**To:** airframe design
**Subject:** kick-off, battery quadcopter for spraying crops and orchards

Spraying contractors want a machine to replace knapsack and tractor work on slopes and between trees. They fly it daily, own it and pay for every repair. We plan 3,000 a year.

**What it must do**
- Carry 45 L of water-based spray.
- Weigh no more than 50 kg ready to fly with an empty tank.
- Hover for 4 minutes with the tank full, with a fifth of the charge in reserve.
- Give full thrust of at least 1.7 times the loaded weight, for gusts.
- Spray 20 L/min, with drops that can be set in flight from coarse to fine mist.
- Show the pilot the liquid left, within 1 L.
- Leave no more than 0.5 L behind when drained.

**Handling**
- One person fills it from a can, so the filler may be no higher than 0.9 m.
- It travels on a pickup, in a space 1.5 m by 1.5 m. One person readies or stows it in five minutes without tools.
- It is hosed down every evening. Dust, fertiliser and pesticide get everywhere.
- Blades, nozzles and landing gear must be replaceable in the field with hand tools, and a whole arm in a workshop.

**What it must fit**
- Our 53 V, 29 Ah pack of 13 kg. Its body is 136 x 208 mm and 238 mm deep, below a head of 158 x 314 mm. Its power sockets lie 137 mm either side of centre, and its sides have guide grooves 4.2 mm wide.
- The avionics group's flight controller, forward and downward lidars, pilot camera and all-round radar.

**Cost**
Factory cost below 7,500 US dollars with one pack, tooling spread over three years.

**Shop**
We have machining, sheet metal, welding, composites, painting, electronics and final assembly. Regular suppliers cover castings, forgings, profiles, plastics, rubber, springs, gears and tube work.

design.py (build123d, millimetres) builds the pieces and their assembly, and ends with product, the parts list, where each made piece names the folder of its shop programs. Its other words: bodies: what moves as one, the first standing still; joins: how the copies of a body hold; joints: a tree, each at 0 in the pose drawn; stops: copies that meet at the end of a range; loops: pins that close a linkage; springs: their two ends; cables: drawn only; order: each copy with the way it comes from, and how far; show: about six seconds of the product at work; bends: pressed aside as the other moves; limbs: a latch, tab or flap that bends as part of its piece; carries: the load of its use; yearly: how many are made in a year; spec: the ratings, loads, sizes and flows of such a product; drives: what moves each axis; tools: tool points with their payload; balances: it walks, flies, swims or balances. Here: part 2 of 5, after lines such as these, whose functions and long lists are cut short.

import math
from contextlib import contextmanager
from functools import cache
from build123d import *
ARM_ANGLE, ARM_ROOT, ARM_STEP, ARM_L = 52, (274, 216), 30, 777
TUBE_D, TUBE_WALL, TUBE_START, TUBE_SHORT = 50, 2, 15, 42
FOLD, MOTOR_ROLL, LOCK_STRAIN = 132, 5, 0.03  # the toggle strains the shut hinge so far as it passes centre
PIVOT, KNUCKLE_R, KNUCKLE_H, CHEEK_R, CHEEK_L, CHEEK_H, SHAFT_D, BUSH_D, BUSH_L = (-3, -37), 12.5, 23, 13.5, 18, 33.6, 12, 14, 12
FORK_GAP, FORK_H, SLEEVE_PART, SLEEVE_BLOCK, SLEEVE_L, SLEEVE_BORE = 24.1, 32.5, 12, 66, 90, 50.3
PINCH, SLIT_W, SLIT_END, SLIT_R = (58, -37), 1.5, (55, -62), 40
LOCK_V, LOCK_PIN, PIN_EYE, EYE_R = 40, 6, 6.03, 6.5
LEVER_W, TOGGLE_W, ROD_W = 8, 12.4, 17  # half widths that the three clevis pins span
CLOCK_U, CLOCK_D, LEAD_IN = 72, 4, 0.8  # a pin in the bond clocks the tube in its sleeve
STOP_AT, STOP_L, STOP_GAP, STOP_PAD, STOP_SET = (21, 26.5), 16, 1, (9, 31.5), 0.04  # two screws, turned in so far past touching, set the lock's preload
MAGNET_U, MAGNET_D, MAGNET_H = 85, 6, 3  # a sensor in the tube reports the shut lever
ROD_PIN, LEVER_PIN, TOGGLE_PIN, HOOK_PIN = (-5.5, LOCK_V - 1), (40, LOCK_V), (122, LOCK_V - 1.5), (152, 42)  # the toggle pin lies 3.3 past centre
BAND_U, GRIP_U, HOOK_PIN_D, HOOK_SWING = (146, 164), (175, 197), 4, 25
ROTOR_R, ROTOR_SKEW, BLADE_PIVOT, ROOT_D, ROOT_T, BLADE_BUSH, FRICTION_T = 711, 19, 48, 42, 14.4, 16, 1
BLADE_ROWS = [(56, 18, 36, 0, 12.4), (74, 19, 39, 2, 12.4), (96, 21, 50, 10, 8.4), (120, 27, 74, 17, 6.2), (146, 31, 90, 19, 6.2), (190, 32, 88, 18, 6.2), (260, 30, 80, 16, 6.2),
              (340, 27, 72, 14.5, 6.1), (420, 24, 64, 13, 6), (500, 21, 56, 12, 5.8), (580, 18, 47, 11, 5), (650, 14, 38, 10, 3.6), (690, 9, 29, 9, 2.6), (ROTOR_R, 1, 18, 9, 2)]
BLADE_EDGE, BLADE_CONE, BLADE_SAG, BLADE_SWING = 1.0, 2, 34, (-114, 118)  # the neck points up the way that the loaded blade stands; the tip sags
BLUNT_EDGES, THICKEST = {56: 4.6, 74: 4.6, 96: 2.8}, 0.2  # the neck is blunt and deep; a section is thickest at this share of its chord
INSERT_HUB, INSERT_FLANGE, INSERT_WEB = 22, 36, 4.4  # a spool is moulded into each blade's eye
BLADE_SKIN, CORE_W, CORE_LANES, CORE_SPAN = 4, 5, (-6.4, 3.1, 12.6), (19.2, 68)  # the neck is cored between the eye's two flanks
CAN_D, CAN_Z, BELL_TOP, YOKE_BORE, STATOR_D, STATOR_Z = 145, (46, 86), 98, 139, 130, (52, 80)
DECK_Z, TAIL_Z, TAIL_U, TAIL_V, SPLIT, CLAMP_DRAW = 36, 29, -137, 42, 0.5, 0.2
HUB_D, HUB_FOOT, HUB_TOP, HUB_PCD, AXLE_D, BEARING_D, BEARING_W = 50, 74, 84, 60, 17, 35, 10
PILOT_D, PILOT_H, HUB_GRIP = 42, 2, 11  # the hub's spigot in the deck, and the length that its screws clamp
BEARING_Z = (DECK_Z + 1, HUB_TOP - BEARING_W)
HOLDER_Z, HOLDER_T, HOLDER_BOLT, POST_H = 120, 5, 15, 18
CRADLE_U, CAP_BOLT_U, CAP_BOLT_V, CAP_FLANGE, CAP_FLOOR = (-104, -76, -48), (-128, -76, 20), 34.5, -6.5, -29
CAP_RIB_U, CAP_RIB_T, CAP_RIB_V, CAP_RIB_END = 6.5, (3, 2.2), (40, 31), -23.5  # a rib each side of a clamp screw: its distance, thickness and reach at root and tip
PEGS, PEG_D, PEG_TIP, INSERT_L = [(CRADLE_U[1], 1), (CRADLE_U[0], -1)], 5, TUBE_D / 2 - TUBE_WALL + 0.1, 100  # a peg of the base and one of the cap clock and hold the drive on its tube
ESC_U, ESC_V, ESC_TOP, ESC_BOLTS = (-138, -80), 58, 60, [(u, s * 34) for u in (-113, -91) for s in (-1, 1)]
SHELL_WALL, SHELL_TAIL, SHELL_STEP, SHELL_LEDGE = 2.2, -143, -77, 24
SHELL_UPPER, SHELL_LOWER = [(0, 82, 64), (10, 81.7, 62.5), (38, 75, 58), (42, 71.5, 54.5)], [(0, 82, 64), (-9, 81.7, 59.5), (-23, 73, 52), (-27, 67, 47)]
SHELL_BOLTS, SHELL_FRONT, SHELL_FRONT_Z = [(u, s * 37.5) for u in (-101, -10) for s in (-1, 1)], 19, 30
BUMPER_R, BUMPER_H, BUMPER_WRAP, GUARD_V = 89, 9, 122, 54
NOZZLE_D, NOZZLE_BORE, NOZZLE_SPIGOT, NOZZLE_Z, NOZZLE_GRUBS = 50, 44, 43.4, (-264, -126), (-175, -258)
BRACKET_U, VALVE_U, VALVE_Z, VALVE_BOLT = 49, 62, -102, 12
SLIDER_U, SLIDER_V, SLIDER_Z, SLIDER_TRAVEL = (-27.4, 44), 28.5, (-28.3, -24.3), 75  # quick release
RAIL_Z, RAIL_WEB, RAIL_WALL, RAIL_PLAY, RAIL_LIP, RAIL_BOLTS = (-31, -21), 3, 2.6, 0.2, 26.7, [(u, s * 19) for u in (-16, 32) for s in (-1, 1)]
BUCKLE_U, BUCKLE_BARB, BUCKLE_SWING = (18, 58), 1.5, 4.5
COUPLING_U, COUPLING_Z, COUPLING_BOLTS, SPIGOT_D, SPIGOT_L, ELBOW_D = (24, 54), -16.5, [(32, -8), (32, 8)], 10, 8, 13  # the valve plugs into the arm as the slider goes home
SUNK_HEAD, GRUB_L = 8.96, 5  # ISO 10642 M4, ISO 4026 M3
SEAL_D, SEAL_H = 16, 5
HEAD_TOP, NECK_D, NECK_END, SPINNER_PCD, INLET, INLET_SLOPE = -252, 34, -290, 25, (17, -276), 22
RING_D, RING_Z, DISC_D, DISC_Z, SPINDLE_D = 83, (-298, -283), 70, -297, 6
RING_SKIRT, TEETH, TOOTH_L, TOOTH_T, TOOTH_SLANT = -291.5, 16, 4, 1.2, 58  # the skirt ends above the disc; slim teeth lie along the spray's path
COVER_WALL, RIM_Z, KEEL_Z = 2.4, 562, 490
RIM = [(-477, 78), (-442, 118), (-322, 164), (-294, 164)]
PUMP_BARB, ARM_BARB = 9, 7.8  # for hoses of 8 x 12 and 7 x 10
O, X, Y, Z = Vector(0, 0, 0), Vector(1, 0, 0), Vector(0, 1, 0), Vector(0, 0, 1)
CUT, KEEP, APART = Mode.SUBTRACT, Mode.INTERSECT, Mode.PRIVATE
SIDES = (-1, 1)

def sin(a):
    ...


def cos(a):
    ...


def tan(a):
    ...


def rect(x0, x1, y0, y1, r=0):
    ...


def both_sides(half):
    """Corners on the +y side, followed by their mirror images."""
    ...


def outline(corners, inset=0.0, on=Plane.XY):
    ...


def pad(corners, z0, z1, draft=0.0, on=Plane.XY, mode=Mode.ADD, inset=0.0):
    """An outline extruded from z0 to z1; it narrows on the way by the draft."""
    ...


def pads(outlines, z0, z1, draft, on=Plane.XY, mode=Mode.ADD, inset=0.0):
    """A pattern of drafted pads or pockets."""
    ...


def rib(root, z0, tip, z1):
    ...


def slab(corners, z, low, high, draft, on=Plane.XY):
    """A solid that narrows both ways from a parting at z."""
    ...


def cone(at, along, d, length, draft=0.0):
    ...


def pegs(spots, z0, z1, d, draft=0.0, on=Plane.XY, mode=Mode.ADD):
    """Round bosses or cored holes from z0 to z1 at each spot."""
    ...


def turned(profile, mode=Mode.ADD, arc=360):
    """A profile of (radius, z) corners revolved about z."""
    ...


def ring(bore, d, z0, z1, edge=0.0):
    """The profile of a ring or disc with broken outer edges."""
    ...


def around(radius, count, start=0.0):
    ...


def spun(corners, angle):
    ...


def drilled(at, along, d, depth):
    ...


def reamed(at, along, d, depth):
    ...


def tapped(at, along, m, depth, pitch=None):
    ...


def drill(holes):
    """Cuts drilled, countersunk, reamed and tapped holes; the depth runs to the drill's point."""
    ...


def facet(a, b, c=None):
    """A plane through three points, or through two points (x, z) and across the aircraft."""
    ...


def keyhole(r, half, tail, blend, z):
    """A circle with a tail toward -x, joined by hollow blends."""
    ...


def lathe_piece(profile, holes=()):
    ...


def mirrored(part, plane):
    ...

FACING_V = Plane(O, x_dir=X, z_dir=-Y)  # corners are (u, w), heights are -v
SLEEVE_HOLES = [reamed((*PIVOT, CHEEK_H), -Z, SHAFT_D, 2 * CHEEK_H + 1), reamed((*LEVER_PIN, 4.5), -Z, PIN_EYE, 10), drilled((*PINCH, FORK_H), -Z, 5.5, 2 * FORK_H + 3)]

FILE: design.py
CLOCK_HOLES = [drilled((CLOCK_U, TUBE_D / 2 + 2.6, 0), -Y, CLOCK_D + 0.1, 5)]
STOP_HOLES = [tapped((STOP_GAP, STOP_AT[0], s * STOP_AT[1]), X, 6, STOP_L + 2) for s in SIDES]
SLEEVE_SIDE = PIVOT[1] - CHEEK_R
FORK_END, FORK_CUTTER, FORK_CORNER, SLEEVE_EYE = -14, 10, 5.5, 42
SHAFT_SEAT, SHAFT_BOSS, SHAFT_SPOT, PINCH_SEAT, PINCH_SPOT = CHEEK_H - 1.2, 23, 19, FORK_H - 4.5, 12


def lever_swing(fold):
    """How far the lever has swung on the arm, when the arm has folded so far."""
    pivot, rod, pin, toggle = (Vector(p) for p in (PIVOT, ROD_PIN, LEVER_PIN, TOGGLE_PIN))
    span, lever = rod - pivot - (pin - pivot).rotate(Axis.Z, -fold), toggle - pin
    spread = math.acos((lever.length ** 2 + span.length ** 2 - (toggle - rod).length ** 2) / (2 * lever.length * span.length))
    return math.degrees(math.atan2(span.Y, span.X) - spread - math.atan2(lever.Y, lever.X)) + fold


LEVER_SWING = round(lever_swing(FOLD), 1)


def sleeve_socket():
    return cone((SLEEVE_PART, 0, 0), X, TUBE_D + 7.2, SLEEVE_L - SLEEVE_PART, 1)


@cache
def truss_pockets():
    u0, u1, high = SLEEVE_PART + 3, SLEEVE_BLOCK - 3, FORK_H - 4.2
    at = lambda f, w: (u0 + f * (u1 - u0) if f else u0 - 1, w, 2.4)  # the first cells reach further, to core the roots of the cheeks
    cells = [((0, 1), (0.5, 1), (0.25, 0)), ((0.5, 1), (1, 1), (0.75, 0)), ((0.25, 0), (0.75, 0), (0.5, 1)), ((0, 1), (0.25, 0), (0, 0)), ((1, 1), (1, 0), (0.75, 0))]
    with BuildPart() as pockets:
        pads([[at(f, s * (0.7 + k * (high - 0.7))) for f, k in cell] for s in SIDES for cell in cells], 1 - SLEEVE_SIDE, 14.5, 1.5, on=FACING_V, inset=1)
        add(sleeve_socket(), mode=CUT)
        pad(rect(PINCH[0] - 4.6, SLEEVE_L, -FORK_H, FORK_H), 0, 6 - PINCH[1], 1.5, on=FACING_V, mode=CUT, inset=-1.1)  # solid round the pinch bolt
    return pockets.part


def end_pockets():
    """They leave a boss round the pinch bolt."""
    with BuildPart() as pockets:
        pads([rect(PINCH[1] + 5.5, -13, s * 2.2, s * (FORK_H - 5), 1) for s in SIDES], SLEEVE_BLOCK, PINCH[0] - 2.5, 2, on=Plane.YZ)
        add(sleeve_socket(), mode=CUT)
    return pockets.part


@cache
def sleeve_casting():
    head, side = [(SLEEVE_SIDE, -FORK_H, 2), (28, -FORK_H, 8), (28, FORK_H, 8), (SLEEVE_SIDE, FORK_H, 2)], SLEEVE_SIDE
    with BuildPart() as lug:
        add(slab(rect(24, 50, -4.1, 4.1), SLEEVE_PART, 4, LEVER_PIN[0] + 28, 1, Plane.YZ))
        pad([(4.5, 24), (5.5, LOCK_V + EYE_R + 0.3, 5), (SLEEVE_PART, LOCK_V + EYE_R + 0.5), (LEVER_PIN[0] + 5, LOCK_V + EYE_R - 0.1, EYE_R), (LEVER_PIN[0] + 26, 24)], -5, 5, mode=KEEP)
    with BuildPart() as sleeve:
        pad(head, SLEEVE_PART, -CHEEK_L, 1.5, on=Plane.YZ)
        pad([(SLEEVE_PART, 30), (STOP_GAP, 30), (STOP_GAP, -20.5, 4), (-CHEEK_L, -27, 10), (0.5 - CHEEK_L, side, CHEEK_R - 0.5), (SLEEVE_PART, side - 0.6)], -CHEEK_H, CHEEK_H, mode=KEEP)
        pad(rect(side - 9, 22.8, 0.65 - FORK_GAP, FORK_GAP - 0.65, 8), SLEEVE_PART, -CHEEK_L - 1, -1, on=Plane.YZ, mode=CUT)
        pad(head, SLEEVE_PART, STOP_L, 1.5, on=Plane.YZ)
        pad([head[0], (-10.5, -FORK_H, 2), (-10.5, FORK_H, 2), head[3]], SLEEVE_PART, SLEEVE_BLOCK, 1.5, on=Plane.YZ)
        add([sleeve_socket(), lug.part, *[cone((*PIVOT, s * (FORK_H - 1)), Z * s, SHAFT_BOSS, CHEEK_H - FORK_H + 1, 10) for s in SIDES]])
        add([truss_pockets(), end_pockets()], mode=CUT)
        pegs([(0, 0)], SLEEVE_L, TUBE_START + 0.5, SLEEVE_BORE - 0.8, 1.2, on=Plane.YZ, mode=CUT)
        pegs([(0, 0)], SLEEVE_L, SLEEVE_L - 2.4, SLEEVE_BORE + LEAD_IN, 20, on=Plane.YZ, mode=CUT)
        pegs([(0, 0)], SLEEVE_PART, TUBE_START + 1, SLEEVE_EYE, -3, on=Plane.YZ, mode=CUT)
        for end in (STOP_GAP - 1, STOP_L + 1):
            pegs([(STOP_AT[0], s * STOP_AT[1]) for s in SIDES], SLEEVE_PART, end, 3.8, -2, on=Plane.YZ, mode=CUT)
    return sleeve.part


def make_root_sleeve():
    with BuildPart() as sleeve:
        add(sleeve_casting())
        pegs([(0, 0)], TUBE_START, SLEEVE_L, SLEEVE_BORE, on=Plane.YZ, mode=CUT)
        pad(rect(SLEEVE_SIDE - 14, FORK_END, -FORK_GAP, FORK_GAP, FORK_CORNER), -CHEEK_L - 1, SLEEVE_PART, on=Plane.YZ, mode=CUT)
        with BuildSketch():
            SlotCenterPoint((SLIT_END[0] + 40, SLIT_END[1]), SLIT_END, 2 * SLIT_R)
        extrude(amount=SLIT_W / 2, both=True, mode=CUT)
        for s in SIDES:
            pegs([PIVOT], s * SHAFT_SEAT, s * CHEEK_H, SHAFT_SPOT, mode=CUT)
            pegs([PINCH], s * PINCH_SEAT, s * (FORK_H + 1), PINCH_SPOT, mode=CUT)
        drill(SLEEVE_HOLES + STOP_HOLES + CLOCK_HOLES)
    return sleeve.part


SHAFT_PROFILE = [(0, CHEEK_H), (7.7, CHEEK_H), (8, CHEEK_H - 0.3), (8, SHAFT_SEAT), (SHAFT_D / 2 - 0.02, SHAFT_SEAT), (SHAFT_D / 2 - 0.02, 0.6 - SHAFT_SEAT),
                 (SHAFT_D / 2 - 0.5, 0.1 - SHAFT_SEAT), (3, 0.1 - SHAFT_SEAT), (3, -SHAFT_SEAT - 10), (2.3, -SHAFT_SEAT - 10.7), (0, -SHAFT_SEAT - 10.7)]


def make_hinge_shaft():
    """Its head lies flush, as the other arm's tube parks over it."""
    with BuildPart() as shaft:
        turned(SHAFT_PROFILE)
    return shaft.part


def make_arm_tube():
    """Its z is the motor's. Two holes take the pegs of base and cap; at the root there is a pin hole for each hand of the motor's roll."""
    with BuildPart() as tube:
        with BuildSketch(Plane.YZ.offset(TUBE_START)):
            Circle(TUBE_D / 2)
            Circle(TUBE_D / 2 - TUBE_WALL, mode=CUT)
        extrude(amount=ARM_L - TUBE_SHORT - TUBE_START)
        add([cone((CLOCK_U, 0, 0), (0, s * cos(MOTOR_ROLL), -sin(MOTOR_ROLL)), CLOCK_D + 0.1, TUBE_D) for s in SIDES], mode=CUT)
        add([cone((ARM_L + u, 0, 0), Z * s, PEG_D + 0.1, TUBE_D) for u, s in PEGS], mode=CUT)
    return tube.part


INSERT_PROFILE = ring(TUBE_D - 2 * TUBE_WALL - 6, TUBE_D - 2 * TUBE_WALL - 0.2, 0, INSERT_L, 0.6)


def make_tube_insert():
    """Bonded into the tube's end, it bears the motor's clamp."""
    return lathe_piece(INSERT_PROFILE)


def make_sleeve_grommet():
    r, t = SLEEVE_EYE / 2, TUBE_START - SLEEVE_PART
    return lathe_piece([(r - 2, 1.2, 1), (r + 1.5, 1.2), (r + 1.5, 0), (r, 0), (r, -t), (r + 1, -t), (r + 0.2, -t - 1.2), (r - 2, -t - 1.2, 1)])


def make_lock_sensor():
    r = TUBE_D / 2 - TUBE_WALL
    with BuildPart() as sensor:
        pad(rect(r - 3.5, r, -5, 5), MAGNET_U - 8, MAGNET_U + 8, on=Plane.YZ)
        pegs([(0, 0)], TUBE_START, ARM_L, 2 * r - 0.06, on=Plane.YZ, mode=KEEP)
    return sensor.part


MAGNET_AT = (MAGNET_U, LOCK_V - EYE_R, 0)
LEVER_HOLES = [reamed((*LEVER_PIN, LEVER_W + 0.5), -Z, PIN_EYE, 18), reamed((*TOGGLE_PIN, LEVER_W + 0.5), -Z, PIN_EYE, 18), drilled((*HOOK_PIN, 11.5), -Z, HOOK_PIN_D + 0.1, 26),
               drilled(MAGNET_AT, Y, MAGNET_D + 0.1, MAGNET_H + 1.85)]
LEVER_FLOOR = LOCK_V - 4


@cache
def lever_casting():
    low, high, u0 = LOCK_V - EYE_R, LOCK_V + EYE_R, LEVER_PIN[0] - EYE_R
    with BuildPart() as lever:
        add(slab(both_sides([(u0 - 1, LEVER_W), (134, LEVER_W, 2), (137, 11, 2), (171, 11, 2), (174, 7, 1), (GRIP_U[1] - 2, 7, 2)]), -LOCK_V, -high, -low, 1.5, FACING_V))
        pad([(u0, low, EYE_R - 0.1), (170, low, 2), (174, LOCK_V - 3, 1), (200, LOCK_V - 3), (200, LOCK_V + 3), (174, LOCK_V + 3, 1), (170, high, 2), (u0, high, EYE_R - 0.1)], -12, 12, mode=KEEP)
        for slot in (rect(0, MAGNET_U - 5, -4.3, 4.3, 1), rect(MAGNET_U + 5, 131, -4.3, 4.3, 1)):
            add(slab(slot, -LOCK_V, -high - 1, 1 - low, -3, FACING_V), mode=CUT)
        pad(rect(MAGNET_U - 7, MAGNET_U + 7, -4.3, 4.3), -LOCK_V, -high - 1, -3, on=FACING_V, mode=CUT)
        pad(rect(138.2, 168, -7.3, 7.3, 1), -LEVER_FLOOR, -high - 1, -3, on=FACING_V, mode=CUT)
        pad(rect(138.2, 164.5, -7.3, 7.3, 1), -LEVER_FLOOR, 1 - low, -3, on=FACING_V, mode=CUT)
    return lever.part


def make_lock_lever():
    with BuildPart() as lever:
        add(lever_casting())
        drill(LEVER_HOLES)
    return lever.part


def make_lever_grip():
    with BuildPart() as grip:
        pad(rect(LOCK_V - 5, LOCK_V + 5, -9.5, 9.5, 2.5), *GRIP_U, 1, on=Plane.YZ)
        pad(rect(LOCK_V - 3, LOCK_V + 3, -7, 7), GRIP_U[0], GRIP_U[1] - 2, on=Plane.YZ, mode=CUT)
    return grip.part


LINK_WEB, LINK_WEB_END = (LOCK_V + 7.5, LOCK_V + 10.5), TOGGLE_PIN[0] - 14
LINK_HOLES = [reamed((*ROD_PIN, ROD_W + 0.5), -Z, PIN_EYE, 36), reamed((*TOGGLE_PIN, TOGGLE_W + 0.6), -Z, PIN_EYE, 27)]


def link_plan(grow):
    return both_sides([(-20, 12.9 + grow), (58, 12.9 + grow, 30), (88, 8.3 + grow, 30), (140, 8.3 + grow)])


@cache
def link_body():
    u0, u1, low = ROD_PIN[0] - 7, TOGGLE_PIN[0] + 7, LOCK_V - 8
    with BuildPart() as link:
        add(slab(link_plan(4.1), -LOCK_V, -LINK_WEB[1], -low, 1.5, FACING_V))
        pad([(u0, LOCK_V), (u0 + 1, low + 0.6, 6), (0, low + 0.6, 6), (9, low + 3.5, 8), (30, low + 0.5, 20), (u1 - 0.5, low - 0.5, 5), (u1, LOCK_V), (u1 - 2, LOCK_V + 6, 3), (LINK_WEB_END, LINK_WEB[0] - 0.5), (LINK_WEB_END - 1, LINK_WEB[1]), (u0 + 7, LINK_WEB[1], 2), (u0 + 1, LOCK_V + 5, 3)], -20, 20, mode=KEEP)
    return link.part


@cache
def link_casting():
    with BuildPart() as link:
        add(link_body())
        pad(link_plan(0), -LINK_WEB[0], 10 - LOCK_V, -2, on=FACING_V, mode=CUT)
    return link.part


def make_lock_rod():
    with BuildPart() as link:
        add(link_casting())
        drill(LINK_HOLES)
    return link.part


# The hook and its spring stand about their pin.
HOOK_PAD, HOOK_HUB, HOOK_W = 5.6, 6.6, 7.2  # the hub spans the lever's slot


def make_safety_hook():
    with BuildPart() as hook:
        add(slab([(-18, 4.55), (-9, 4.55), (-9, -15, 1.5), (-6, -15), (-1, -11.2), (-1, -10.5), (-4.6, -9.5), (-4.6, -4.6, 0.5), (4.6, -4.6, 4), (5.5, HOOK_PAD), (13.5, HOOK_PAD), (13.5, 8.4, 1), (-4, 8.4), (-18, 7, 1)], 0, -2, 2, 1))
        add(slab(rect(2, 13.5, HOOK_PAD, 8.4, 1), 0, -6.5, 6.5, 1))
        for s in SIDES:
            pegs([(0, 0)], 0, s * HOOK_W, HOOK_HUB, 0.5)
            pegs([(0, 0)], 0, s * HOOK_W, HOOK_PIN_D + 0.15, -0.5, mode=CUT)
    return hook.part


SPRING_TIPS = ((12, HOOK_PAD - 0.3, 3), (14.5, LEVER_FLOOR - HOOK_PIN[1] + 0.35, 6))


def make_hook_spring():
    with BuildPart() as spring:
        turned(ring(HOOK_HUB + 0.4, HOOK_HUB + 1.8, 2.6, 6.4))
        for tip in SPRING_TIPS:
            root = Vector(0, math.copysign(HOOK_HUB / 2 + 0.55, tip[1]), tip[2])
            add(cone(root, Vector(tip) - root, 0.7, (Vector(tip) - root).length))
    return spring.part


CLIP_Z = -11.7
HOOK_PIN_PROFILE = [(0, 12.5), (2.7, 12.5), (3, 12.2), (3, 11), (HOOK_PIN_D / 2, 11), (HOOK_PIN_D / 2, CLIP_Z + 0.65), (1.6, CLIP_Z + 0.65), (1.6, CLIP_Z - 0.05),
                    (HOOK_PIN_D / 2, CLIP_Z - 0.05), (HOOK_PIN_D / 2, -12.7), (1.7, -13), (0, -13)]


def make_hook_pin():
    with BuildPart() as pin:
        turned(HOOK_PIN_PROFILE)
    return pin.part


def make_catch_band():
    (u0, u1), rest = BAND_U, LOCK_V - EYE_R
    with BuildPart() as band:
        pegs([(0, 0)], u0 + 2, u1, TUBE_D + 6.4, 0.7, on=Plane.YZ)
        pad(both_sides([(24, 11.5), (rest, 11, 0.8), (rest, 6.2), (rest + 2, 6, 0.8)]), u0 + 2, u1 - 4, 0.7, on=Plane.YZ)
        pads([rect(28.2, rest - 1, -3.2, 3.2, 0.6)] + [[(27.4, s * 5, 0.6), (rest - 1.6, s * 5, 0.6), (rest - 1.6, s * 9.2, 0.6), (26.2, s * 9.2, 0.6)] for s in SIDES], u0 + 2, u1, -0.7, on=Plane.YZ, mode=CUT)
        pegs([(0, 0)], u0, u1, TUBE_D + 0.05, -0.7, on=Plane.YZ, mode=CUT)
    return band.part


# ---------------------------------------------------------------- motor base, shells and controller
SHELL_SLOPE = math.degrees(math.atan((SHELL_UPPER[1][1] - SHELL_UPPER[2][1]) / (SHELL_UPPER[2][0] - SHELL_UPPER[1][0])))


def shell_r(z, inset=0.0):
    return SHELL_UPPER[1][1] - (z - SHELL_UPPER[1][0]) * tan(SHELL_SLOPE) - inset / cos(SHELL_SLOPE)


def shell_screws():
    """Seats of the two screws at the shell's tip, and the way they face."""
    r = shell_r(SHELL_FRONT_Z)
    return [(Vector(r * cos(a), r * sin(a), SHELL_FRONT_Z), Vector(cos(SHELL_SLOPE) * cos(a), cos(SHELL_SLOPE) * sin(a), sin(SHELL_SLOPE))) for a in (-SHELL_FRONT, SHELL_FRONT)]


CAP_BOLTS = [(u, s * CAP_BOLT_V) for u in CAP_BOLT_U for s in SIDES]
HUB_BOLTS = around(HUB_PCD / 2, 4)
LEAD_WINDOWS = [(-30, s * 42) for s in SIDES]
BASE_HOLES = [tapped((*p, SPLIT), Z, 5, 12) for p in CAP_BOLTS[:-2]] + [tapped((*p, CLAMP_DRAW - SPLIT), Z, 5, 13) for p in CAP_BOLTS[-2:]] + [tapped((*p, TAIL_Z), -Z, 3, 8) for p in ESC_BOLTS] + [tapped(p - n * SHELL_WALL, -n, 3, 7) for p, n in shell_screws()]


@cache
def base_body():
    with BuildPart() as base:
        turned([(0, SPLIT), (shell_r(22, SHELL_WALL) + 0.6, SPLIT), (shell_r(22, SHELL_WALL), 22), (shell_r(DECK_Z, SHELL_WALL), DECK_Z, 1.5), (0, DECK_Z)])
        pad(rect(TAIL_U, -50, -TAIL_V, TAIL_V, 5), SPLIT, TAIL_Z, 1.5)
    return base.part


def tube_seat():
    return cone((TAIL_U - 10, 0, 0), X, TUBE_D, -TAIL_U + 10 - TUBE_SHORT)


@cache
def base_casting():
    r, deck = shell_r(22, SHELL_WALL) - 2.4, DECK_Z - 3
    with BuildPart() as room:
        turned([(0, SPLIT), (r + 0.8, SPLIT), (r, 22), (r - 2.7, deck, 1.5), (0, deck)])
        pad(rect(TAIL_U + 4, -50, 3 - TAIL_V, TAIL_V - 3, 3), SPLIT, TAIL_Z - 3, 2)
        for u in CRADLE_U:
            pad(rect(u - 2.6, u + 2.6, -(TAIL_V if u < -70 else 62), TAIL_V if u < -70 else 62), deck, SPLIT, 1.5, mode=CUT)
        add([rib(spun(rect(37, 78, -1.7, 1.7), a), deck, spun(rect(62, 78, -1.2, 1.2), a), 20) for a in (0, 60, -60, 100, -100)], mode=CUT)
        pegs(CAP_BOLTS[-2:], SPLIT, deck, 9.6, -1.5, mode=CUT)
        pegs(HUB_BOLTS, DECK_Z - HUB_GRIP, deck, 12, -2, mode=CUT)
        pads([rect(u - (14 if u == CAP_BOLT_U[0] else 4.6), u + 4.6, v - math.copysign(4.6, v), v * 1.3, 4.4) for u, v in CAP_BOLTS[:-2]], SPLIT, TAIL_Z, -1.5, mode=CUT)
        pads([rect(u - 3, u + 3, v - math.copysign(3, v), v * 1.3, 2.8) for u, v in ESC_BOLTS], 18, TAIL_Z, -2, mode=CUT)
        pegs([(p.X * 0.945, p.Y * 0.945) for p, _ in shell_screws()], 23, deck, 7, -2, mode=CUT)
    with BuildPart() as base:
        add(base_body())
        add([room.part, tube_seat()], mode=CUT)
        pegs([(PEGS[0][0], 0)], TUBE_D / 2 + 0.5, PEG_TIP, PEG_D)
        pegs(CAP_BOLTS[-2:], SPLIT, CLAMP_DRAW - SPLIT, 9.6, 3)  # beyond the tube's end, base and cap meet on these lands as the clamp comes tight
        pegs([(0, 0)], DECK_Z, deck - 1, PILOT_D - 1.2, -3, mode=CUT)
        pegs(HUB_BOLTS, DECK_Z, DECK_Z - HUB_GRIP, 6.4, -1.5, mode=CUT)
        pegs(LEAD_WINDOWS + [(47, s * 27) for s in SIDES], DECK_Z, deck - 1, 20, -3, mode=CUT)
        pegs(CAP_BOLTS, -SPLIT, 13, 3.8, 2, mode=CUT)
        pegs(CAP_BOLTS, 18, DECK_Z, 5, -3, mode=CUT)
    return base.part


def make_motor_base():
    with BuildPart() as base:
        add(base_casting())
        pegs([(0, 0)], DECK_Z, DECK_Z - 4, PILOT_D, mode=CUT)
        drill(BASE_HOLES)
    return base.part


CAP_END, CAP_STEP, CAP_WALL = 44, 4 - TUBE_SHORT, 3.4

CAP_HOLES = [tapped((*p, CAP_FLANGE), Z, 3, 7.5) for p in SHELL_BOLTS] + [tapped((*p, RAIL_Z[1]), Z, 4, 10) for p in RAIL_BOLTS]
CAP_HOLES += [drilled((*p, RAIL_Z[1]), Z, 4.5, 7) | {"countersink": SUNK_HEAD} for p in COUPLING_BOLTS]


@cache
def cap_body():
    """The flange stands clear of the base where it clamps the tube, so ribs carry the screws' pull into the cradles."""
    with BuildPart() as cap:
        pad(rect(TAIL_U, CAP_END, -TAIL_V + 1, TAIL_V - 1, 2), -SPLIT, CAP_FLANGE, 2)
        pad(rect(TAIL_U + 0.5, CAP_END - 0.5, -29.2, 29.2, 4), -SPLIT, CAP_FLOOR, 1.5)
        pad(rect(CAP_STEP, CAP_END + 5, -35, 35), RAIL_Z[1], CAP_FLOOR - 1, -2, mode=CUT)
        for u in [bolt + s * CAP_RIB_U for bolt in CAP_BOLT_U[:-1] for s in SIDES]:
            root, tip = (rect(u - t / 2, u + t / 2, -v, v) for t, v in zip(CAP_RIB_T, CAP_RIB_V))
            add(rib(root, CAP_FLANGE, tip, CAP_RIB_END))
    return cap.part


@cache
def cap_casting():
    floor, raised = CAP_FLOOR + CAP_WALL, RAIL_Z[1] + CAP_WALL
    with BuildPart() as room:
        pad(rect(TAIL_U + 4.5, CAP_END - 3.5, -26.4, 26.4, 3), -SPLIT, floor, 2)
        pad(rect(CAP_STEP - CAP_WALL, CAP_END, -35, 35), raised, floor, -2, mode=CUT)
        for u in CRADLE_U:
            pad(rect(u - 2.6, u + 2.6, -30, 30), floor, -SPLIT, 1.5, mode=CUT)
        pegs(RAIL_BOLTS, raised, raised + 4.6, 9, 2, mode=CUT)
    with BuildPart() as cap:
        add(cap_body())
        add([room.part, tube_seat()], mode=CUT)
        pegs([(PEGS[1][0], 0)], -TUBE_D / 2 - 0.5, -PEG_TIP, PEG_D)
        pad([(-15, 0), (-13, raised, 3), (13, raised, 3), (15, 0)], CAP_END - 6, CAP_END + 1, on=Plane.YZ, mode=CUT)  # for the nozzle's coupling
        pegs(CAP_BOLTS, CAP_FLANGE, -SPLIT, 5.5, -3, mode=CUT)
    return cap.part


def make_base_cap():
    with BuildPart() as cap:
        add(cap_casting())
        drill(CAP_HOLES)
    return cap.part


@cache
def shell_body(upper, inset=0.0):
    """The outer body of a motor shell, or with an inset the room in it."""
    rows, way = (SHELL_UPPER, 1) if upper else (SHELL_LOWER, -1)
    if inset:
        rows = [(z, r - inset / cos(SHELL_SLOPE), half - inset) for z, r, half in rows[:3]] + [(rows[3][0] - way * inset, rows[3][1] - 1, rows[3][2] - 1)]
    with BuildPart() as body:
        loft([keyhole(r, half, SHELL_TAIL + inset + abs(z) * tan(2), 45 + inset, z) for z, r, half in rows], ruled=True)
    return body.part


def shell_step(inset=0.0):
    """What the tail is lowered by, under the controller."""
    return outline([(-160, SHELL_LEDGE - inset), (SHELL_STEP + inset, SHELL_LEDGE - inset), (SHELL_STEP + inset + 1, 50), (-160, 50)], on=Plane.XZ.offset(-90))


@cache
def upper_shell_body():
    with BuildPart() as body:
        add(shell_body(True))
        extrude(shell_step(), 180, dir=-Y, mode=CUT)
        pad(rect(SHELL_STEP - 3, -40, -50, 50, 2), 44, SHELL_LEDGE + 6, 1, mode=CUT)  # for the controller's leads
    return body.part


def lead_guard(low=SHELL_UPPER[-1][0]):
    """A bridge between the controller's leads and the rim of the turning magnet ring."""
    top = SHELL_UPPER[-1][0] + 2
    with BuildPart() as guard:
        turned(ring(YOKE_BORE - 5, CAN_D + 5, low, top))
        pad(rect(-CAN_D, 0, -GUARD_V, GUARD_V), low, top, mode=KEEP)
    return guard.part


SHELL_HOLES = [drilled(p, -n, 3.4, 5) for p, n in shell_screws()]


@cache
def upper_shell_moulding():
    with BuildPart() as room:
        add(shell_body(True, SHELL_WALL))
        extrude(shell_step(SHELL_WALL), 180, dir=-Y, mode=CUT)
    with BuildPart() as shell:
        add(upper_shell_body())
        add(room.part, mode=CUT)
        pegs([(0, 0)], 44, DECK_Z, 137, -3, mode=CUT)
        pad(rect(TAIL_U - 1, -50, -TAIL_V - 0.5, TAIL_V + 0.5, 2), 44, 10, -1, mode=CUT)
        pad([(-27, -1), (-26, 45), (26, 45), (27, -1)], SHELL_TAIL - 1, TAIL_U, on=Plane.YZ, mode=CUT)
        add(lead_guard())
    return shell.part


def make_upper_shell():
    with BuildPart() as shell:
        add(upper_shell_moulding())
        drill(SHELL_HOLES)
    return shell.part


def elbow_way():
    """The valve's elbow slides out through a notch under the bumper."""
    with BuildPart() as notch:
        pad(rect(VALVE_U, BUMPER_R, -ELBOW_D / 2 - 3, ELBOW_D / 2 + 3), -BUMPER_H - 0.4, SHELL_LOWER[-1][0] - 1, -1)
    return notch.part


def make_lower_shell():
    foot = SHELL_LOWER[-1][0]
    with BuildPart() as shell:
        add(shell_body(False))
        add(shell_body(False, SHELL_WALL), mode=CUT)
        pegs(SHELL_BOLTS, foot + 1, CAP_FLANGE, 11.4, 1)
        pegs(SHELL_BOLTS, foot, CAP_FLANGE - 2, 7.4, 1, mode=CUT)
        pegs(SHELL_BOLTS, CAP_FLANGE - 2, CAP_FLANGE, 3.4, mode=CUT)
        pad(both_sides([(SHELL_TAIL - 5, 29.2), (CAP_STEP, 29.2, 4), (CAP_STEP + 5, 31.6, 4), (10, 31.6, 4), (15, 36.5, 4), (63, 36.5, 4), (71, 22, 8), (76, 12, 6)]), foot - 1, 0, -1, mode=CUT)  # the way of the nozzle's slider
        add(elbow_way(), mode=CUT)
    return shell.part


def make_bumper():
    r = SHELL_UPPER[0][1]
    with BuildPart() as bumper:
        turned([(r, -BUMPER_H), (BUMPER_R - 1, -BUMPER_H, 5), (BUMPER_R + 0.3, 0, 12), (BUMPER_R - 1, BUMPER_H, 5), (r, BUMPER_H)], arc=2 * BUMPER_WRAP)
        add(Solid.extrude(keyhole(r, SHELL_UPPER[0][2], SHELL_TAIL, 45, -12), Z * 24), mode=CUT)
        for s in SIDES:  # rounded ends
            out = Vector(cos(BUMPER_WRAP), s * sin(BUMPER_WRAP))
            end = Plane(out * (r - 5), x_dir=Z.cross(out) * s, z_dir=out)
            pad([(-12, -10), (-0.5, -9, 8), (-0.3, 0), (-0.5, 9, 8), (-12, 10), (-12, 12), (3, 12), (3, -12), (-12, -12)], 0, 20, on=end, mode=CUT)
    return bumper.part


LIGHT_Z, ESC_SEAM = 42, 40
ESC_THREADS = [tapped((ESC_U[0], s * 22, LIGHT_Z), X, 3, 7) for s in SIDES]


def make_speed_controller():
    u0, u1 = ESC_U
    with BuildPart() as esc:
        pad(rect(u0, u1, -ESC_V, ESC_V, 5), SHELL_LEDGE, ESC_SEAM)
        pad(rect(u0, u1, -ESC_V, ESC_V, 5), ESC_SEAM, ESC_SEAM + 0.8, inset=0.6)  # the seam of the lid
        pad(rect(u0, u1, -ESC_V, ESC_V, 5), ESC_SEAM + 0.8, ESC_TOP - 14)
        pad(rect(u0, u1, -ESC_V, ESC_V, 5), ESC_TOP - 14, ESC_TOP - 8, 30)
        pad(rect(u0 - 1, u1 + 1, -TAIL_V - 1, TAIL_V + 1), SHELL_LEDGE, TAIL_Z, mode=CUT)
        for u, s in [(u, s) for u in (u0 + 13, u1 - 13) for s in SIDES]:
            pad(rect(u - 9, u + 9, s * 48 - 7, s * 48 + 7, 4), ESC_TOP - 10, ESC_TOP, 20)
        with Locations(((u0 + u1) / 2, 0, ESC_TOP - 5)), GridLocations(0, 6, 1, 11):
            Box(u1 - u0 - 10, 2, 8)
        pegs(ESC_BOLTS, TAIL_Z, ESC_TOP, 3.4, mode=CUT)
        pegs(ESC_BOLTS, TAIL_Z + 4, ESC_TOP, 6.4, mode=CUT)
        drill(ESC_THREADS)
    return esc.part


def make_navigation_light():
    with BuildPart() as light:
        pad(rect(-27, 27, -13, 13, 3), 0, -3, on=Plane.YZ)
        pad(rect(-17, 17, -11, 11, 3), -3, -9, 15, on=Plane.YZ)
        pegs([(-22, 0), (22, 0)], 0, -3, 3.4, on=Plane.YZ, mode=CUT)
    return light.part


# ---------------------------------------------------------------- motor and rotor
HUB_END, HUB_PILOT = DECK_Z - PILOT_H, PILOT_D - 0.06
HUB_PROFILE = [(HUB_PILOT / 2 - 0.6, HUB_END), (HUB_PILOT / 2, HUB_END + 0.6), (HUB_PILOT / 2, DECK_Z), (HUB_FOOT / 2 - 0.5, DECK_Z), (HUB_FOOT / 2, DECK_Z + 0.5), (HUB_FOOT / 2, CAN_Z[0]), (HUB_D / 2 - 0.02, CAN_Z[0]), (HUB_D / 2 - 0.02, HUB_TOP - 1), (HUB_D / 2 - 1, HUB_TOP)]
BEARING_SEAT = BEARING_D - 0.02
HUB_BORE = [(BEARING_D / 2 + 0.5, HUB_TOP), (BEARING_SEAT / 2, HUB_TOP - 0.5), (BEARING_SEAT / 2, BEARING_Z[1]), (15.5, BEARING_Z[1]),
            (15.5, BEARING_Z[0] + BEARING_W), (BEARING_SEAT / 2, BEARING_Z[0] + BEARING_W), (BEARING_SEAT / 2, HUB_END + 0.5), (BEARING_D / 2 + 0.5, HUB_END)]
HUB_HOLES = [tapped((*p, DECK_Z), Z, 6, 12) for p in HUB_BOLTS]


def make_stator_hub():
    with BuildPart() as hub:
        turned(HUB_PROFILE + HUB_BORE)
        drill(HUB_HOLES)
    return hub.part


def make_stator():
    low, high = STATOR_Z
    with BuildPart() as stator:
        turned([(HUB_D / 2, CAN_Z[0]), (28, CAN_Z[0]), (28, 63), (45, 63), (45, low), (49, low), (49, high), (45, high), (45, 67), (28, 67), (28, high), (HUB_D / 2, high)])
        pegs(around(36.5, 8, 22.5), 60, 70, 13, mode=CUT)
        turned(ring(STATOR_D - 5, STATOR_D, low, high))
        with Locations((0, 0, (low + high) / 2)), PolarLocations(55.6, 24):
            Box(14.4, 10.6, high - low + 8)
    return stator.part


def make_magnet_ring():
    with BuildPart() as rotor:
        turned(ring(YOKE_BORE, CAN_D, *CAN_Z, 0.6))
        with Locations((0, 0, sum(STATOR_Z) / 2)), PolarLocations(STATOR_D / 2 + 2.9, 28):
            Box(4.4, 12, STATOR_Z[1] - STATOR_Z[0])
    return rotor.part


HOLDER_BOLTS = [(a * HOLDER_BOLT, b * HOLDER_BOLT) for a in SIDES for b in SIDES]
BELL_HOLES = [tapped((*p, BELL_TOP), -Z, 5, 13) for p in HOLDER_BOLTS] + [drilled((x, y, CAN_Z[1] + 3), Vector(-x, -y).normalized(), 3, 8) for x, y in around(CAN_D / 2, 6, 15)]
BELL_BORE, BELL_SPIGOT, BELL_SPIGOT_Z, BELL_NOSE = AXLE_D - 0.05, YOKE_BORE - 0.1, CAN_Z[1] - 4, 21


@cache
def bell_casting():
    r, low, deck = CAN_D / 2, CAN_Z[1], BELL_TOP - 3
    with BuildPart() as bell:
        turned([(BELL_BORE / 2 + 0.5, BELL_TOP), (r - 3, BELL_TOP), (r - 0.3, BELL_TOP - 3), (r, low), (BELL_SPIGOT / 2 + 0.6, low), (BELL_SPIGOT / 2 + 0.45, BELL_SPIGOT_Z), (67, BELL_SPIGOT_Z), (66.3, deck, 1.5),
                (13.5, deck, 1.5), (13, low), (BELL_NOSE / 2 + 0.1, low), (BELL_NOSE / 2, HUB_TOP - 0.5), (8.1, HUB_TOP - 0.5), (7.65, BELL_TOP - 2)])
        pads([spun(rect(12, 68, -1.5, 1.5), 45 * k) for k in range(8)], deck + 1, low + 1, 2)
        pegs(HOLDER_BOLTS, deck + 1, low + 0.5, 10.5, 2)
        pads([spun([(38, -10, 3), (60, -19, 3), (60, 19, 3), (38, 10, 3)], 45 * k + 22.5) for k in range(8)], BELL_TOP, deck - 1, -3, mode=CUT)
        pads([spun(rect(69.5, 76, -2.5, 2.5, 1), 30 * k + 15) for k in range(12)], BELL_TOP - 6, BELL_TOP + 1, -3, mode=CUT)
    return bell.part


def make_motor_bell():
    with BuildPart() as bell:
        add(bell_casting())
        turned(ring(BELL_SPIGOT, CAN_D, BELL_SPIGOT_Z, CAN_Z[1]), mode=CUT)
        pegs([(0, 0)], HUB_TOP - 1, HUB_TOP, BELL_NOSE + 2, mode=CUT)
        pegs([(0, 0)], HUB_TOP, BELL_TOP, BELL_BORE, mode=CUT)
        drill(BELL_HOLES)
    return bell.part


AXLE_END, AXLE_HEAD = BEARING_Z[0] + 0.5, 24
AXLE_PROFILE = [(0, BELL_TOP + 3), (AXLE_HEAD / 2 - 0.5, BELL_TOP + 3), (AXLE_HEAD / 2, BELL_TOP + 2.5), (AXLE_HEAD / 2, BELL_TOP), (AXLE_D / 2, BELL_TOP), (AXLE_D / 2, AXLE_END + 0.8), (AXLE_D / 2 - 0.8, AXLE_END), (0, AXLE_END)]
AXLE_HOLES = [tapped((0, 0, AXLE_END), Z, 8, 16)]
SPACER_PROFILE = ring(AXLE_D + 0.5, 22, 0, BEARING_Z[1] - BEARING_Z[0] - BEARING_W, 0.4)
END_WASHER_T = 4
POST_PROFILE = ring(5.3, 9, 0, POST_H, 0.3)
BLADE_BUSH_PROFILE = ring(8.2, BLADE_BUSH - 0.15, 0, POST_H, 0.4)


def make_motor_shaft():
    return lathe_piece(AXLE_PROFILE, AXLE_HOLES)


def make_bearing_spacer():
    return lathe_piece(SPACER_PROFILE)


def make_shaft_washer():
    return lathe_piece(ring(8.4, 21, 0, END_WASHER_T))


def make_holder_post():
    return lathe_piece(POST_PROFILE)


def make_blade_bush():
    return lathe_piece(BLADE_BUSH_PROFILE)


def make_friction_washer():
    return lathe_piece(ring(BLADE_BUSH + 0.2, ROOT_D - 5, 0, FRICTION_T))


BLADE_PIVOTS = [(s * BLADE_PIVOT, 0) for s in SIDES]
HOLDER_PLAN = both_sides([(-BLADE_PIVOT - 19, 19, 18.5), (-33, 19, 8), (-25, 22, 8), (25, 22, 8), (33, 19, 8), (BLADE_PIVOT + 19, 19, 18.5)])
HOLDER_BLOCK, HOLDER_BOSS, HOLDER_BORE, HOLDER_STOCK = rect(-21.4, 21.4, -21.4, 21.4, 7), 26, AXLE_HEAD + 0.05, 1.2
HOLDER_HOLES = [drilled((*p, BELL_TOP), Z, 5.3, HOLDER_Z - BELL_TOP + 3) for p in HOLDER_BOLTS] + [tapped((*p, BELL_TOP), Z, 8, HOLDER_Z - BELL_TOP + 2.5) for p in BLADE_PIVOTS]


def holder_forging():
    with BuildPart() as holder:
        pad(HOLDER_PLAN, HOLDER_Z + HOLDER_STOCK, HOLDER_Z - HOLDER_T, 3)
        pad(HOLDER_BLOCK, HOLDER_Z - HOLDER_T, BELL_TOP - HOLDER_STOCK, 3)
        pegs(BLADE_PIVOTS, HOLDER_Z - HOLDER_T, BELL_TOP - HOLDER_STOCK, HOLDER_BOSS, 3)
    return holder.part


def make_lower_holder():
    with BuildPart() as holder:
        add(holder_forging())
        pad(rect(-80, 80, -30, 30), BELL_TOP, HOLDER_Z, mode=KEEP)
        pegs([(0, 0)], BELL_TOP, HOLDER_Z, HOLDER_BORE, mode=CUT)
        drill(HOLDER_HOLES)
    return holder.part


UPPER_HOLES = [(*p, 5.5) for p in HOLDER_BOLTS] + [(*p, 8.4) for p in BLADE_PIVOTS] + [(0, 0, 16)]


def make_upper_holder():
    with BuildPart() as holder:
        pad(HOLDER_PLAN, 0, HOLDER_T)
        for x, y, d in UPPER_HOLES:
            pegs([(x, y)], 0, HOLDER_T, d, mode=CUT)
    return holder.part


# A blade points along +x from its pivot; this one leads toward +y. It pulls with 5 kN at full speed, so its eye is whole all round an insert.
# Its sections have their mass well forward, and it does not flutter under 2900 rpm.
CHORD_STEPS = (0, 0.03, 0.1, 0.22, 0.4, 0.6, 0.8, 1)


def blade_line(row, side):
    """Points from the leading to the trailing edge: side 1 the back, -1 the face, 0 the mean line."""
    radius, lead, chord, pitch, thick = row
    edge, out, points = BLUNT_EDGES.get(radius, BLADE_EDGE), radius - BLADE_ROWS[0][0], []
    rise = out * tan(BLADE_CONE) - BLADE_SAG * (out / (ROTOR_R - BLADE_ROWS[0][0])) ** 2
    for f in CHORD_STEPS:
        y, camber = lead - f * chord, 0.16 * chord * f * (1 - f) * min(pitch / 9, 1)
        depth = edge + (thick - edge) * math.sqrt(f / THICKEST) * ((1 - f) / (1 - THICKEST)) ** 2
        points.append(Vector(radius - BLADE_PIVOT, y, y * tan(pitch) + camber + side * depth / 2 + rise))
    return points


def chord_spline(points):
    return Edge.make_spline(points, parameters=[math.sqrt(f) for f in CHORD_STEPS])


def blade_section(row):
    back, face = blade_line(row, 1), blade_line(row, -1)
    return Face(Wire([chord_spline(back), Edge.make_line(back[-1], face[-1]), chord_spline(face), Edge.make_line(face[0], back[0])]))


def neck_core(y):
    """A core in the neck's back, whose floor follows the underside."""
    start, end, stations = math.sqrt(CORE_SPAN[0] ** 2 - (abs(y) - 1) ** 2), CORE_SPAN[1], []
    for row in BLADE_ROWS[1:4]:
        face = chord_spline(blade_line(row, -1))
        stations.append((row[0] - BLADE_PIVOT, min((face @ (k / 100) for k in range(101)), key=lambda p: abs(p.Y - y)).Z + BLADE_SKIN))
    with BuildPart() as core:
        pad(rect(start, end, y - CORE_W / 2, y + CORE_W / 2, 1.8), -4, 12, -1)
        pad([(start - 1, 12), (start - 1, stations[0][1] - 1.2), *stations, (end + 6, 12)], -20, 20, on=Plane.XZ, mode=KEEP)
    return core.part


ROOT_INSERT = both_sides([(INSERT_HUB / 2, ROOT_T / 2), (INSERT_HUB / 2, INSERT_WEB / 2), (INSERT_FLANGE / 2 - 0.6, INSERT_WEB / 2), (INSERT_FLANGE / 2, INSERT_WEB / 2 - 0.6)])


def root_insert(bore):
    return lathe_piece([(bore / 2, ROOT_T / 2), *ROOT_INSERT, (bore / 2, -ROOT_T / 2)])


def make_root_insert():
    return root_insert(BLADE_BUSH)


@cache
def make_blade_ccw():
    half = ROOT_T / 2
    with BuildPart() as blade:
        loft([blade_section(row) for row in BLADE_ROWS])
        turned([(0, -half), (ROOT_D / 2 - 0.3, -half), (ROOT_D / 2, 0), (ROOT_D / 2 - 0.3, half), (0, half)])
        add(slab(rect(-ROOT_D / 2 - 0.05, 0, -3.5, 3.5), 0, -half, half, 0.7))  # a land for the gate
        add([root_insert(0), *[neck_core(y) for y in CORE_LANES]], mode=CUT)
    return blade.part


def make_blade_cw():
    return mirrored(make_blade_ccw(), Plane.XZ)


# ---------------------------------------------------------------- mist nozzle
RAIL_IN, RAIL_OUT, RAIL_END = SLIDER_V + RAIL_PLAY, SLIDER_V + RAIL_PLAY + RAIL_WALL, SLIDER_U[0] - RAIL_PLAY
RAIL_LIPS = [(s, u, u + 19) for s, starts in zip(SIDES, ((-25, -2.5, 20), (-25, -2.5))) for u in starts]


def rail_windows():
    """The mould reaches the back of each lip through the web."""
    with BuildPart() as windows:
        pads([rect(u0 - 0.1, u1 + 0.1, s * (RAIL_LIP - 0.1), s * RAIL_IN) for s, u0, u1 in RAIL_LIPS], SLIDER_Z[0], RAIL_Z[1], -1)
    return windows.part


def make_nozzle_rail():
    (low, top), (root, tip), back, front = RAIL_Z, BUCKLE_U, RAIL_END - RAIL_WALL, SLIDER_U[1]
    barb, catch = SLIDER_V - BUCKLE_BARB, front + RAIL_PLAY
    with BuildPart() as rail:
        pad([(back, -RAIL_OUT, 3), (front, -RAIL_OUT), (front, -RAIL_IN - 1), (front - 6, -RAIL_IN), (RAIL_END, -RAIL_IN), (RAIL_END, RAIL_IN), (catch, RAIL_IN), (catch, barb), (catch + 1.2, barb),
             (catch + 7, RAIL_IN), (tip, RAIL_IN, 1), (tip, RAIL_OUT, 1), (back, RAIL_OUT, 3)], top, low, 0.5)
        pad([(back + 1, -RAIL_IN - 1.5), (front - 0.5, -RAIL_IN - 1.5), (front - 0.5, barb - 2, 2), (root, barb - 2, 1.5), (root, RAIL_IN + 1.5), (back + 1, RAIL_IN + 1.5)], top, top - RAIL_WEB, 1)
        pads([rect(u0, u1, s * RAIL_LIP, s * (RAIL_IN + 1.5)) for s, u0, u1 in RAIL_LIPS], top, low, 0.5)
        add(rail_windows(), mode=CUT)
        pegs(RAIL_BOLTS, top - RAIL_WEB, top, 4.5, mode=CUT)
        pegs(RAIL_BOLTS, top - RAIL_WEB, top - 0.7, SUNK_HEAD, 45, mode=CUT)
    return rail.part


COLLAR_D, COLLAR_H, SPINE_Z, GRIP_Z = 54, 6, (-82, -33), (-42, -33)
VALVE_SEAT = BRACKET_U - (SLIDER_Z[1] - VALVE_Z) * tan(0.5)


def dimples(z):
    """Seats for the tips of the nozzle tube's set screws."""
    return [drilled((0, s * NOZZLE_SPIGOT / 2, z), Y * -s, 3.1, NOZZLE_SPIGOT / 2 - NOZZLE_D / 2 + GRUB_L + 0.7) for s in SIDES]


BRACKET_HOLES = [drilled((BRACKET_U, s * VALVE_BOLT, VALVE_Z), -X, 2.3, 9) for s in SIDES] + [drilled((BRACKET_U, 0, VALVE_Z), -X, 8, 8)] + dimples(NOZZLE_GRUBS[0])
BRACKET_HOLES += [drilled((VALVE_SEAT - 9, s * 18, z), Y * -s, 2.3, 4) for s in SIDES for z in (VALVE_Z + 22, VALVE_Z - 4)]  # vents


def bracket_section(z, inset):
    shrink = inset + (SLIDER_Z[1] - z) * tan(0.5)
    return keyhole(26.2 - shrink, 18.5 - shrink, shrink - BRACKET_U, 5 + shrink, z).rotate(Axis.Z, 180)


@cache
def bracket_moulding():
    top, foot, end, (low, high) = SLIDER_Z[1], NOZZLE_Z[1], NOZZLE_GRUBS[0] - 7, SPINE_Z
    with BuildPart() as bracket:
        loft([bracket_section(z, 0) for z in (top, foot)], ruled=True)
        pad(both_sides([(SLIDER_U[0], SLIDER_V, 3), (SLIDER_U[1], SLIDER_V)]), top, SLIDER_Z[0], 0.5)
        for s in SIDES:  # the slider's leading corners ride up onto the lips
            pad([(SLIDER_U[0] - 1, SLIDER_Z[0] + 1.8), (SLIDER_U[0] - 1, SLIDER_Z[0] - 0.3), (SLIDER_U[0] + 6, SLIDER_Z[0] - 0.3)], s * (RAIL_LIP - 1), s * RAIL_OUT, on=Plane.XZ, mode=CUT)
        turned([(0, foot), (COLLAR_D / 2 - 0.1, foot), (COLLAR_D / 2, foot + COLLAR_H), (COLLAR_D / 2 - 3, foot + COLLAR_H + 3), (0, foot + COLLAR_H + 3)])
        pegs([(0, 0)], foot, end, NOZZLE_SPIGOT, 0.5)
        pad([(0, low), (6, low + 5), (6, high - 5), (0, high), (-6, high - 5), (-6, low + 5)], -24.6, -28.6, 42, on=Plane.YZ)  # a spine and a lug on the inboard side
        pegs([(0, foot + COLLAR_H)], -24.6, -28.6, 11, 42, on=Plane.YZ)
        for s in SIDES:  # finger pads
            pad(rect(-10, 10, *GRIP_Z, 3), s * 23.8, s * 27.2, 25, on=Plane.XZ)
        loft([bracket_section(z, 2.6) for z in (top, foot + 2.6)], ruled=True, mode=CUT)
        pegs([(0, 0)], foot + 3, end, NOZZLE_SPIGOT - 6.8, 0.5, mode=CUT)
        pads([rect(VALVE_SEAT - 6, VALVE_SEAT - 1, s * (VALVE_BOLT - 3), s * (VALVE_BOLT + 4.5)) for s in SIDES], foot + 2, VALVE_Z + 4, 0.5)
    return bracket.part


def make_nozzle_bracket():
    with BuildPart() as bracket:
        add(bracket_moulding())
        drill(BRACKET_HOLES)
    return bracket.part


NOZZLE_TUBE_HOLES = [tapped((0, s * NOZZLE_D / 2, z), Y * -s, 3, 5) for s in SIDES for z in NOZZLE_GRUBS]


def make_nozzle_tube():
    return lathe_piece(ring(NOZZLE_BORE, NOZZLE_D, *NOZZLE_Z), NOZZLE_TUBE_HOLES)


HEAD_PROFILE = [(NOZZLE_SPIGOT / 2 - 0.6, HEAD_TOP), (NOZZLE_SPIGOT / 2, HEAD_TOP - 0.6), (NOZZLE_SPIGOT / 2, NOZZLE_Z[0]), (NOZZLE_D / 2 - 1, NOZZLE_Z[0]), (NOZZLE_D / 2 - 1, NOZZLE_Z[0] - 1.5),
                (NECK_D / 2, NOZZLE_Z[0] - 5), (NECK_D / 2, NECK_END + 0.6), (NECK_D / 2 - 0.6, NECK_END)]
HEAD_BORE = [(6, NECK_END), (6, -266), (3.75, -266 + 2.25 / tan(59)), (3.75, HEAD_TOP - SEAL_H), (SEAL_D / 2, HEAD_TOP - SEAL_H), (SEAL_D / 2, HEAD_TOP - 0.5), (SEAL_D / 2 + 0.5, HEAD_TOP)]
INLET_WAY = Vector(cos(INLET_SLOPE), 0, sin(INLET_SLOPE))
INLET_AT = Vector(INLET[0], 0, INLET[1]) + INLET_WAY * 1.7
SPINNER_BOLTS = around(SPINNER_PCD / 2, 2, 90)
HEAD_HOLES = [drilled((*p, z), way, 3.4, (HEAD_TOP - NECK_END) / 2 + 2) for p in SPINNER_BOLTS for z, way in ((NECK_END, Z), (HEAD_TOP, -Z))] + [tapped(INLET_AT, -INLET_WAY, 8, 11, 1)] + dimples(NOZZLE_GRUBS[1])


def make_nozzle_head():
    return lathe_piece(HEAD_PROFILE + HEAD_BORE, HEAD_HOLES)


def make_spindle_seal():
    r, lip = SEAL_D / 2 + 0.04, SPINDLE_D / 2 - 0.04
    return lathe_piece([(r, 0), (r, SEAL_H), (lip + 1, SEAL_H), (lip + 1, 2.5), (lip, 1.2), (lip + 0.6, 0.4), (lip + 1.8, 0.4), (lip + 2, 3.6), (r - 1.2, 3.6), (r - 1.2, 0)])


def make_toothed_ring():
    r, (low, high) = RING_D / 2, RING_Z
    tooth = [(r - 2.2 + x, y, 0.4) for x, y, _ in spun(rect(-TOOTH_L / 2, TOOTH_L / 2, -TOOTH_T / 2, TOOTH_T / 2), TOOTH_SLANT)]
    with BuildPart() as shroud:
        turned([(NECK_D / 2, high), (21, high), (r - 1.5, high - 3, 1.5), (r - 0.06, NECK_END + 2.2), (r, RING_SKIRT), (r - 4, RING_SKIRT), (r - 4.3, high - 4.9), (19.7, high - 2.4), (19.5, NECK_END + 1), (NECK_D / 2, NECK_END + 1)])
        pads([spun(tooth, 360 * k / TEETH) for k in range(TEETH)], RING_SKIRT, low, 1)
    return shroud.part


SPINDLE_END = DISC_Z + 2
SPINDLE_FLAT = [(-4, -4), (2.2, -4), (2.2, 4), (-4, 4)]


def spindle_end(d, top):
    with BuildPart() as end:
        pegs([(0, 0)], SPINDLE_END, top, d)
        pad(SPINDLE_FLAT, SPINDLE_END, top, mode=KEEP, inset=(SPINDLE_D - d) / 2)
    return end.part


def make_spray_disc():
    with BuildPart() as disc:
        pegs([(0, 0)], DISC_Z + 2, DISC_Z, DISC_D, 3)
        pegs([(0, 0)], DISC_Z + 2, DISC_Z + 6, 10, 3)
        pads([spun(rect(16.5, DISC_D / 2 - 1, -0.7, 0.7), 20 * k) for k in range(18)], DISC_Z + 2, DISC_Z + 4.6, 3)
        pads([spun(rect(6, 27, -0.9, 0.9), 60 * k) for k in range(6)], DISC_Z, DISC_Z - 1.5, 3)
        add(spindle_end(SPINDLE_D + 0.1, DISC_Z + 7), mode=CUT)
        pegs([(0, 0)], DISC_Z, DISC_Z + 2, 3.3, mode=CUT)
    return disc.part


SPINNER_THREADS = [tapped((*p, HEAD_TOP), Z, 3, 9) for p in SPINNER_BOLTS]
SPINDLE_THREADS = [tapped((0, 0, SPINDLE_END), Z, 3, 8)]


def make_nozzle_motor():
    with BuildPart() as motor:
        turned([(SPINDLE_D / 2 + 0.05, HEAD_TOP), (20, HEAD_TOP), (21, HEAD_TOP + 1), (21, HEAD_TOP + 62), (0, HEAD_TOP + 62), (0, HEAD_TOP + 54), (SPINDLE_D / 2 + 0.05, HEAD_TOP + 54),
                (SPINDLE_D / 2 + 0.05, HEAD_TOP + 46), (10, HEAD_TOP + 46), (10, HEAD_TOP + 14), (SPINDLE_D / 2 + 0.05, HEAD_TOP + 14)])
        drill(SPINNER_THREADS)
    return motor.part


def make_nozzle_spindle():
    with BuildPart() as spindle:
        pegs([(0, 0)], DISC_Z + 7, HEAD_TOP + 53, SPINDLE_D)
        pegs([(0, 0)], HEAD_TOP + 14.1, HEAD_TOP + 45.9, 19)
        add(spindle_end(SPINDLE_D, DISC_Z + 7))
        drill(SPINDLE_THREADS)
    return spindle.part


INLET_STUB = INLET_AT + INLET_WAY * 20


def make_water_inlet():
    with BuildPart() as inlet:
        add([cone(INLET_AT - INLET_WAY * 8, INLET_WAY, 8, 8), cone(INLET_AT, INLET_WAY, 10, 34), cone(INLET_STUB, Z, 8, 20)])
        add([cone(INLET_AT - INLET_WAY * 8, INLET_WAY, 5, 32), cone(INLET_STUB, Z, 4.8, 20)], mode=CUT)
    return inlet.part


VALVE_NUT, VALVE_END = -54, -157


def make_solenoid_valve():
    with BuildPart() as valve:
        pegs([(VALVE_U, 0)], COUPLING_Z + ELBOW_D / 2, VALVE_END, 15)
        pegs([(0, COUPLING_Z)], COUPLING_U[1], VALVE_U, ELBOW_D - 1, on=Plane.YZ)
        pegs([(0, COUPLING_Z)], COUPLING_U[1] - SPIGOT_L, COUPLING_U[1], SPIGOT_D - 0.1, on=Plane.YZ)
        for z0, z1, across in ((VALVE_NUT + 12, VALVE_NUT, 10), (VALVE_NUT, -65, 12), (-130, -144, 12.5), (-144, VALVE_END, 10)):
            pad([(VALVE_U + x, y) for x, y in around(across, 6)], z0, z1)
        pad(rect(VALVE_SEAT + 0.15, VALVE_SEAT + 3, -16, 16), VALVE_Z - 16, VALVE_Z + 16)
        pegs([(0, VALVE_Z)], VALVE_SEAT + 1, VALVE_U + 9, 17, on=Plane.YZ)
        for z in (VALVE_Z - 15, VALVE_Z + 11):
            pad(rect(VALVE_SEAT + 1, VALVE_U + 11, -13, 13, 3), z, z + 4)
        pegs([(VALVE_U, 0)], COUPLING_Z + 4, VALVE_END, 7, mode=CUT)
        pegs([(0, COUPLING_Z)], COUPLING_U[1] - SPIGOT_L, VALVE_U, 6.8, on=Plane.YZ, mode=CUT)
        pegs([(s * VALVE_BOLT, VALVE_Z) for s in SIDES], VALVE_SEAT, VALVE_SEAT + 4, 3.2, on=Plane.YZ, mode=CUT)
    return valve.part


COUPLING_FOOT = RAIL_Z[1] + CAP_WALL
COUPLING_BARB, COUPLING_BORE = (COUPLING_U[0] - 12, 0, COUPLING_FOOT + 7), 6
COUPLING_THREADS = [tapped((*p, COUPLING_FOOT), Z, 4, 8.5) for p in COUPLING_BOLTS]


def make_hose_coupling():
    """Screwed into the base cap, it ends the arm's hose and leads. It shuts itself as the nozzle slides off, and opens as it slides on."""
    (back, face), barb = COUPLING_U, COUPLING_BARB
    with BuildPart() as coupling:
        pad(rect(back, CAP_END - 4.5, -12.5, 12.5, 2), COUPLING_FOOT, -3)
        pad(rect(back, face, -8, 8), COUPLING_FOOT, -5)
        pegs([(0, COUPLING_Z)], CAP_END, face, SPIGOT_D + 4, on=Plane.YZ)
        pegs([barb[1:]], barb[0], back, ARM_BARB, on=Plane.YZ)
        pegs([barb[1:]], barb[0], face - SPIGOT_L + 1, COUPLING_BORE, on=Plane.YZ, mode=CUT)
        pad(rect(face - SPIGOT_L - COUPLING_BORE, face - SPIGOT_L, -COUPLING_BORE / 2, COUPLING_BORE / 2), COUPLING_Z, barb[2], mode=CUT)  # the way down from the barb to the valve's bore
        pegs([(0, COUPLING_Z)], face, face - SPIGOT_L - 0.5, SPIGOT_D, on=Plane.YZ, mode=CUT)
        pegs([(0, COUPLING_Z)], face, face - 1.5, SPIGOT_D + 2, 34, on=Plane.YZ, mode=CUT)
        drill(COUPLING_THREADS)
    return coupling.part

# ---------------------------------------------------------------- nose, drawn in the aircraft's axes
def on_rim(k, z=RIM_Z, inward=0):
    return RIM[k][0] + inward * (k < 2), RIM[k][1] - inward * (k > 0), z


NOSE_SIDE = facet(on_rim(1), on_rim(2), (-436, 103, 628))
NOSE_FACETS = [facet((RIM[0][0], RIM_Z), (-470, 628)), facet(on_rim(0), on_rim(1), (-470, 68, 628)), NOSE_SIDE, facet(on_rim(2), on_rim(3), (-310, 152, 640)),
               facet((-312, 164, RIM_Z), (-236, 88, RIM_Z), (-240, 84, 697)), facet((-243, RIM_Z), (-246, 697)), facet((-436, 103, 628), (-312, 149, 642), (-262, 70, 696)),
               facet((-470, 68, 627), (-436, 103, 628), (-350, 45, 678)), facet((-470, 628), (-350, 678)), facet((-350, 678), (-250, 700)), ((0, 0, RIM_Z - 30), Z)]
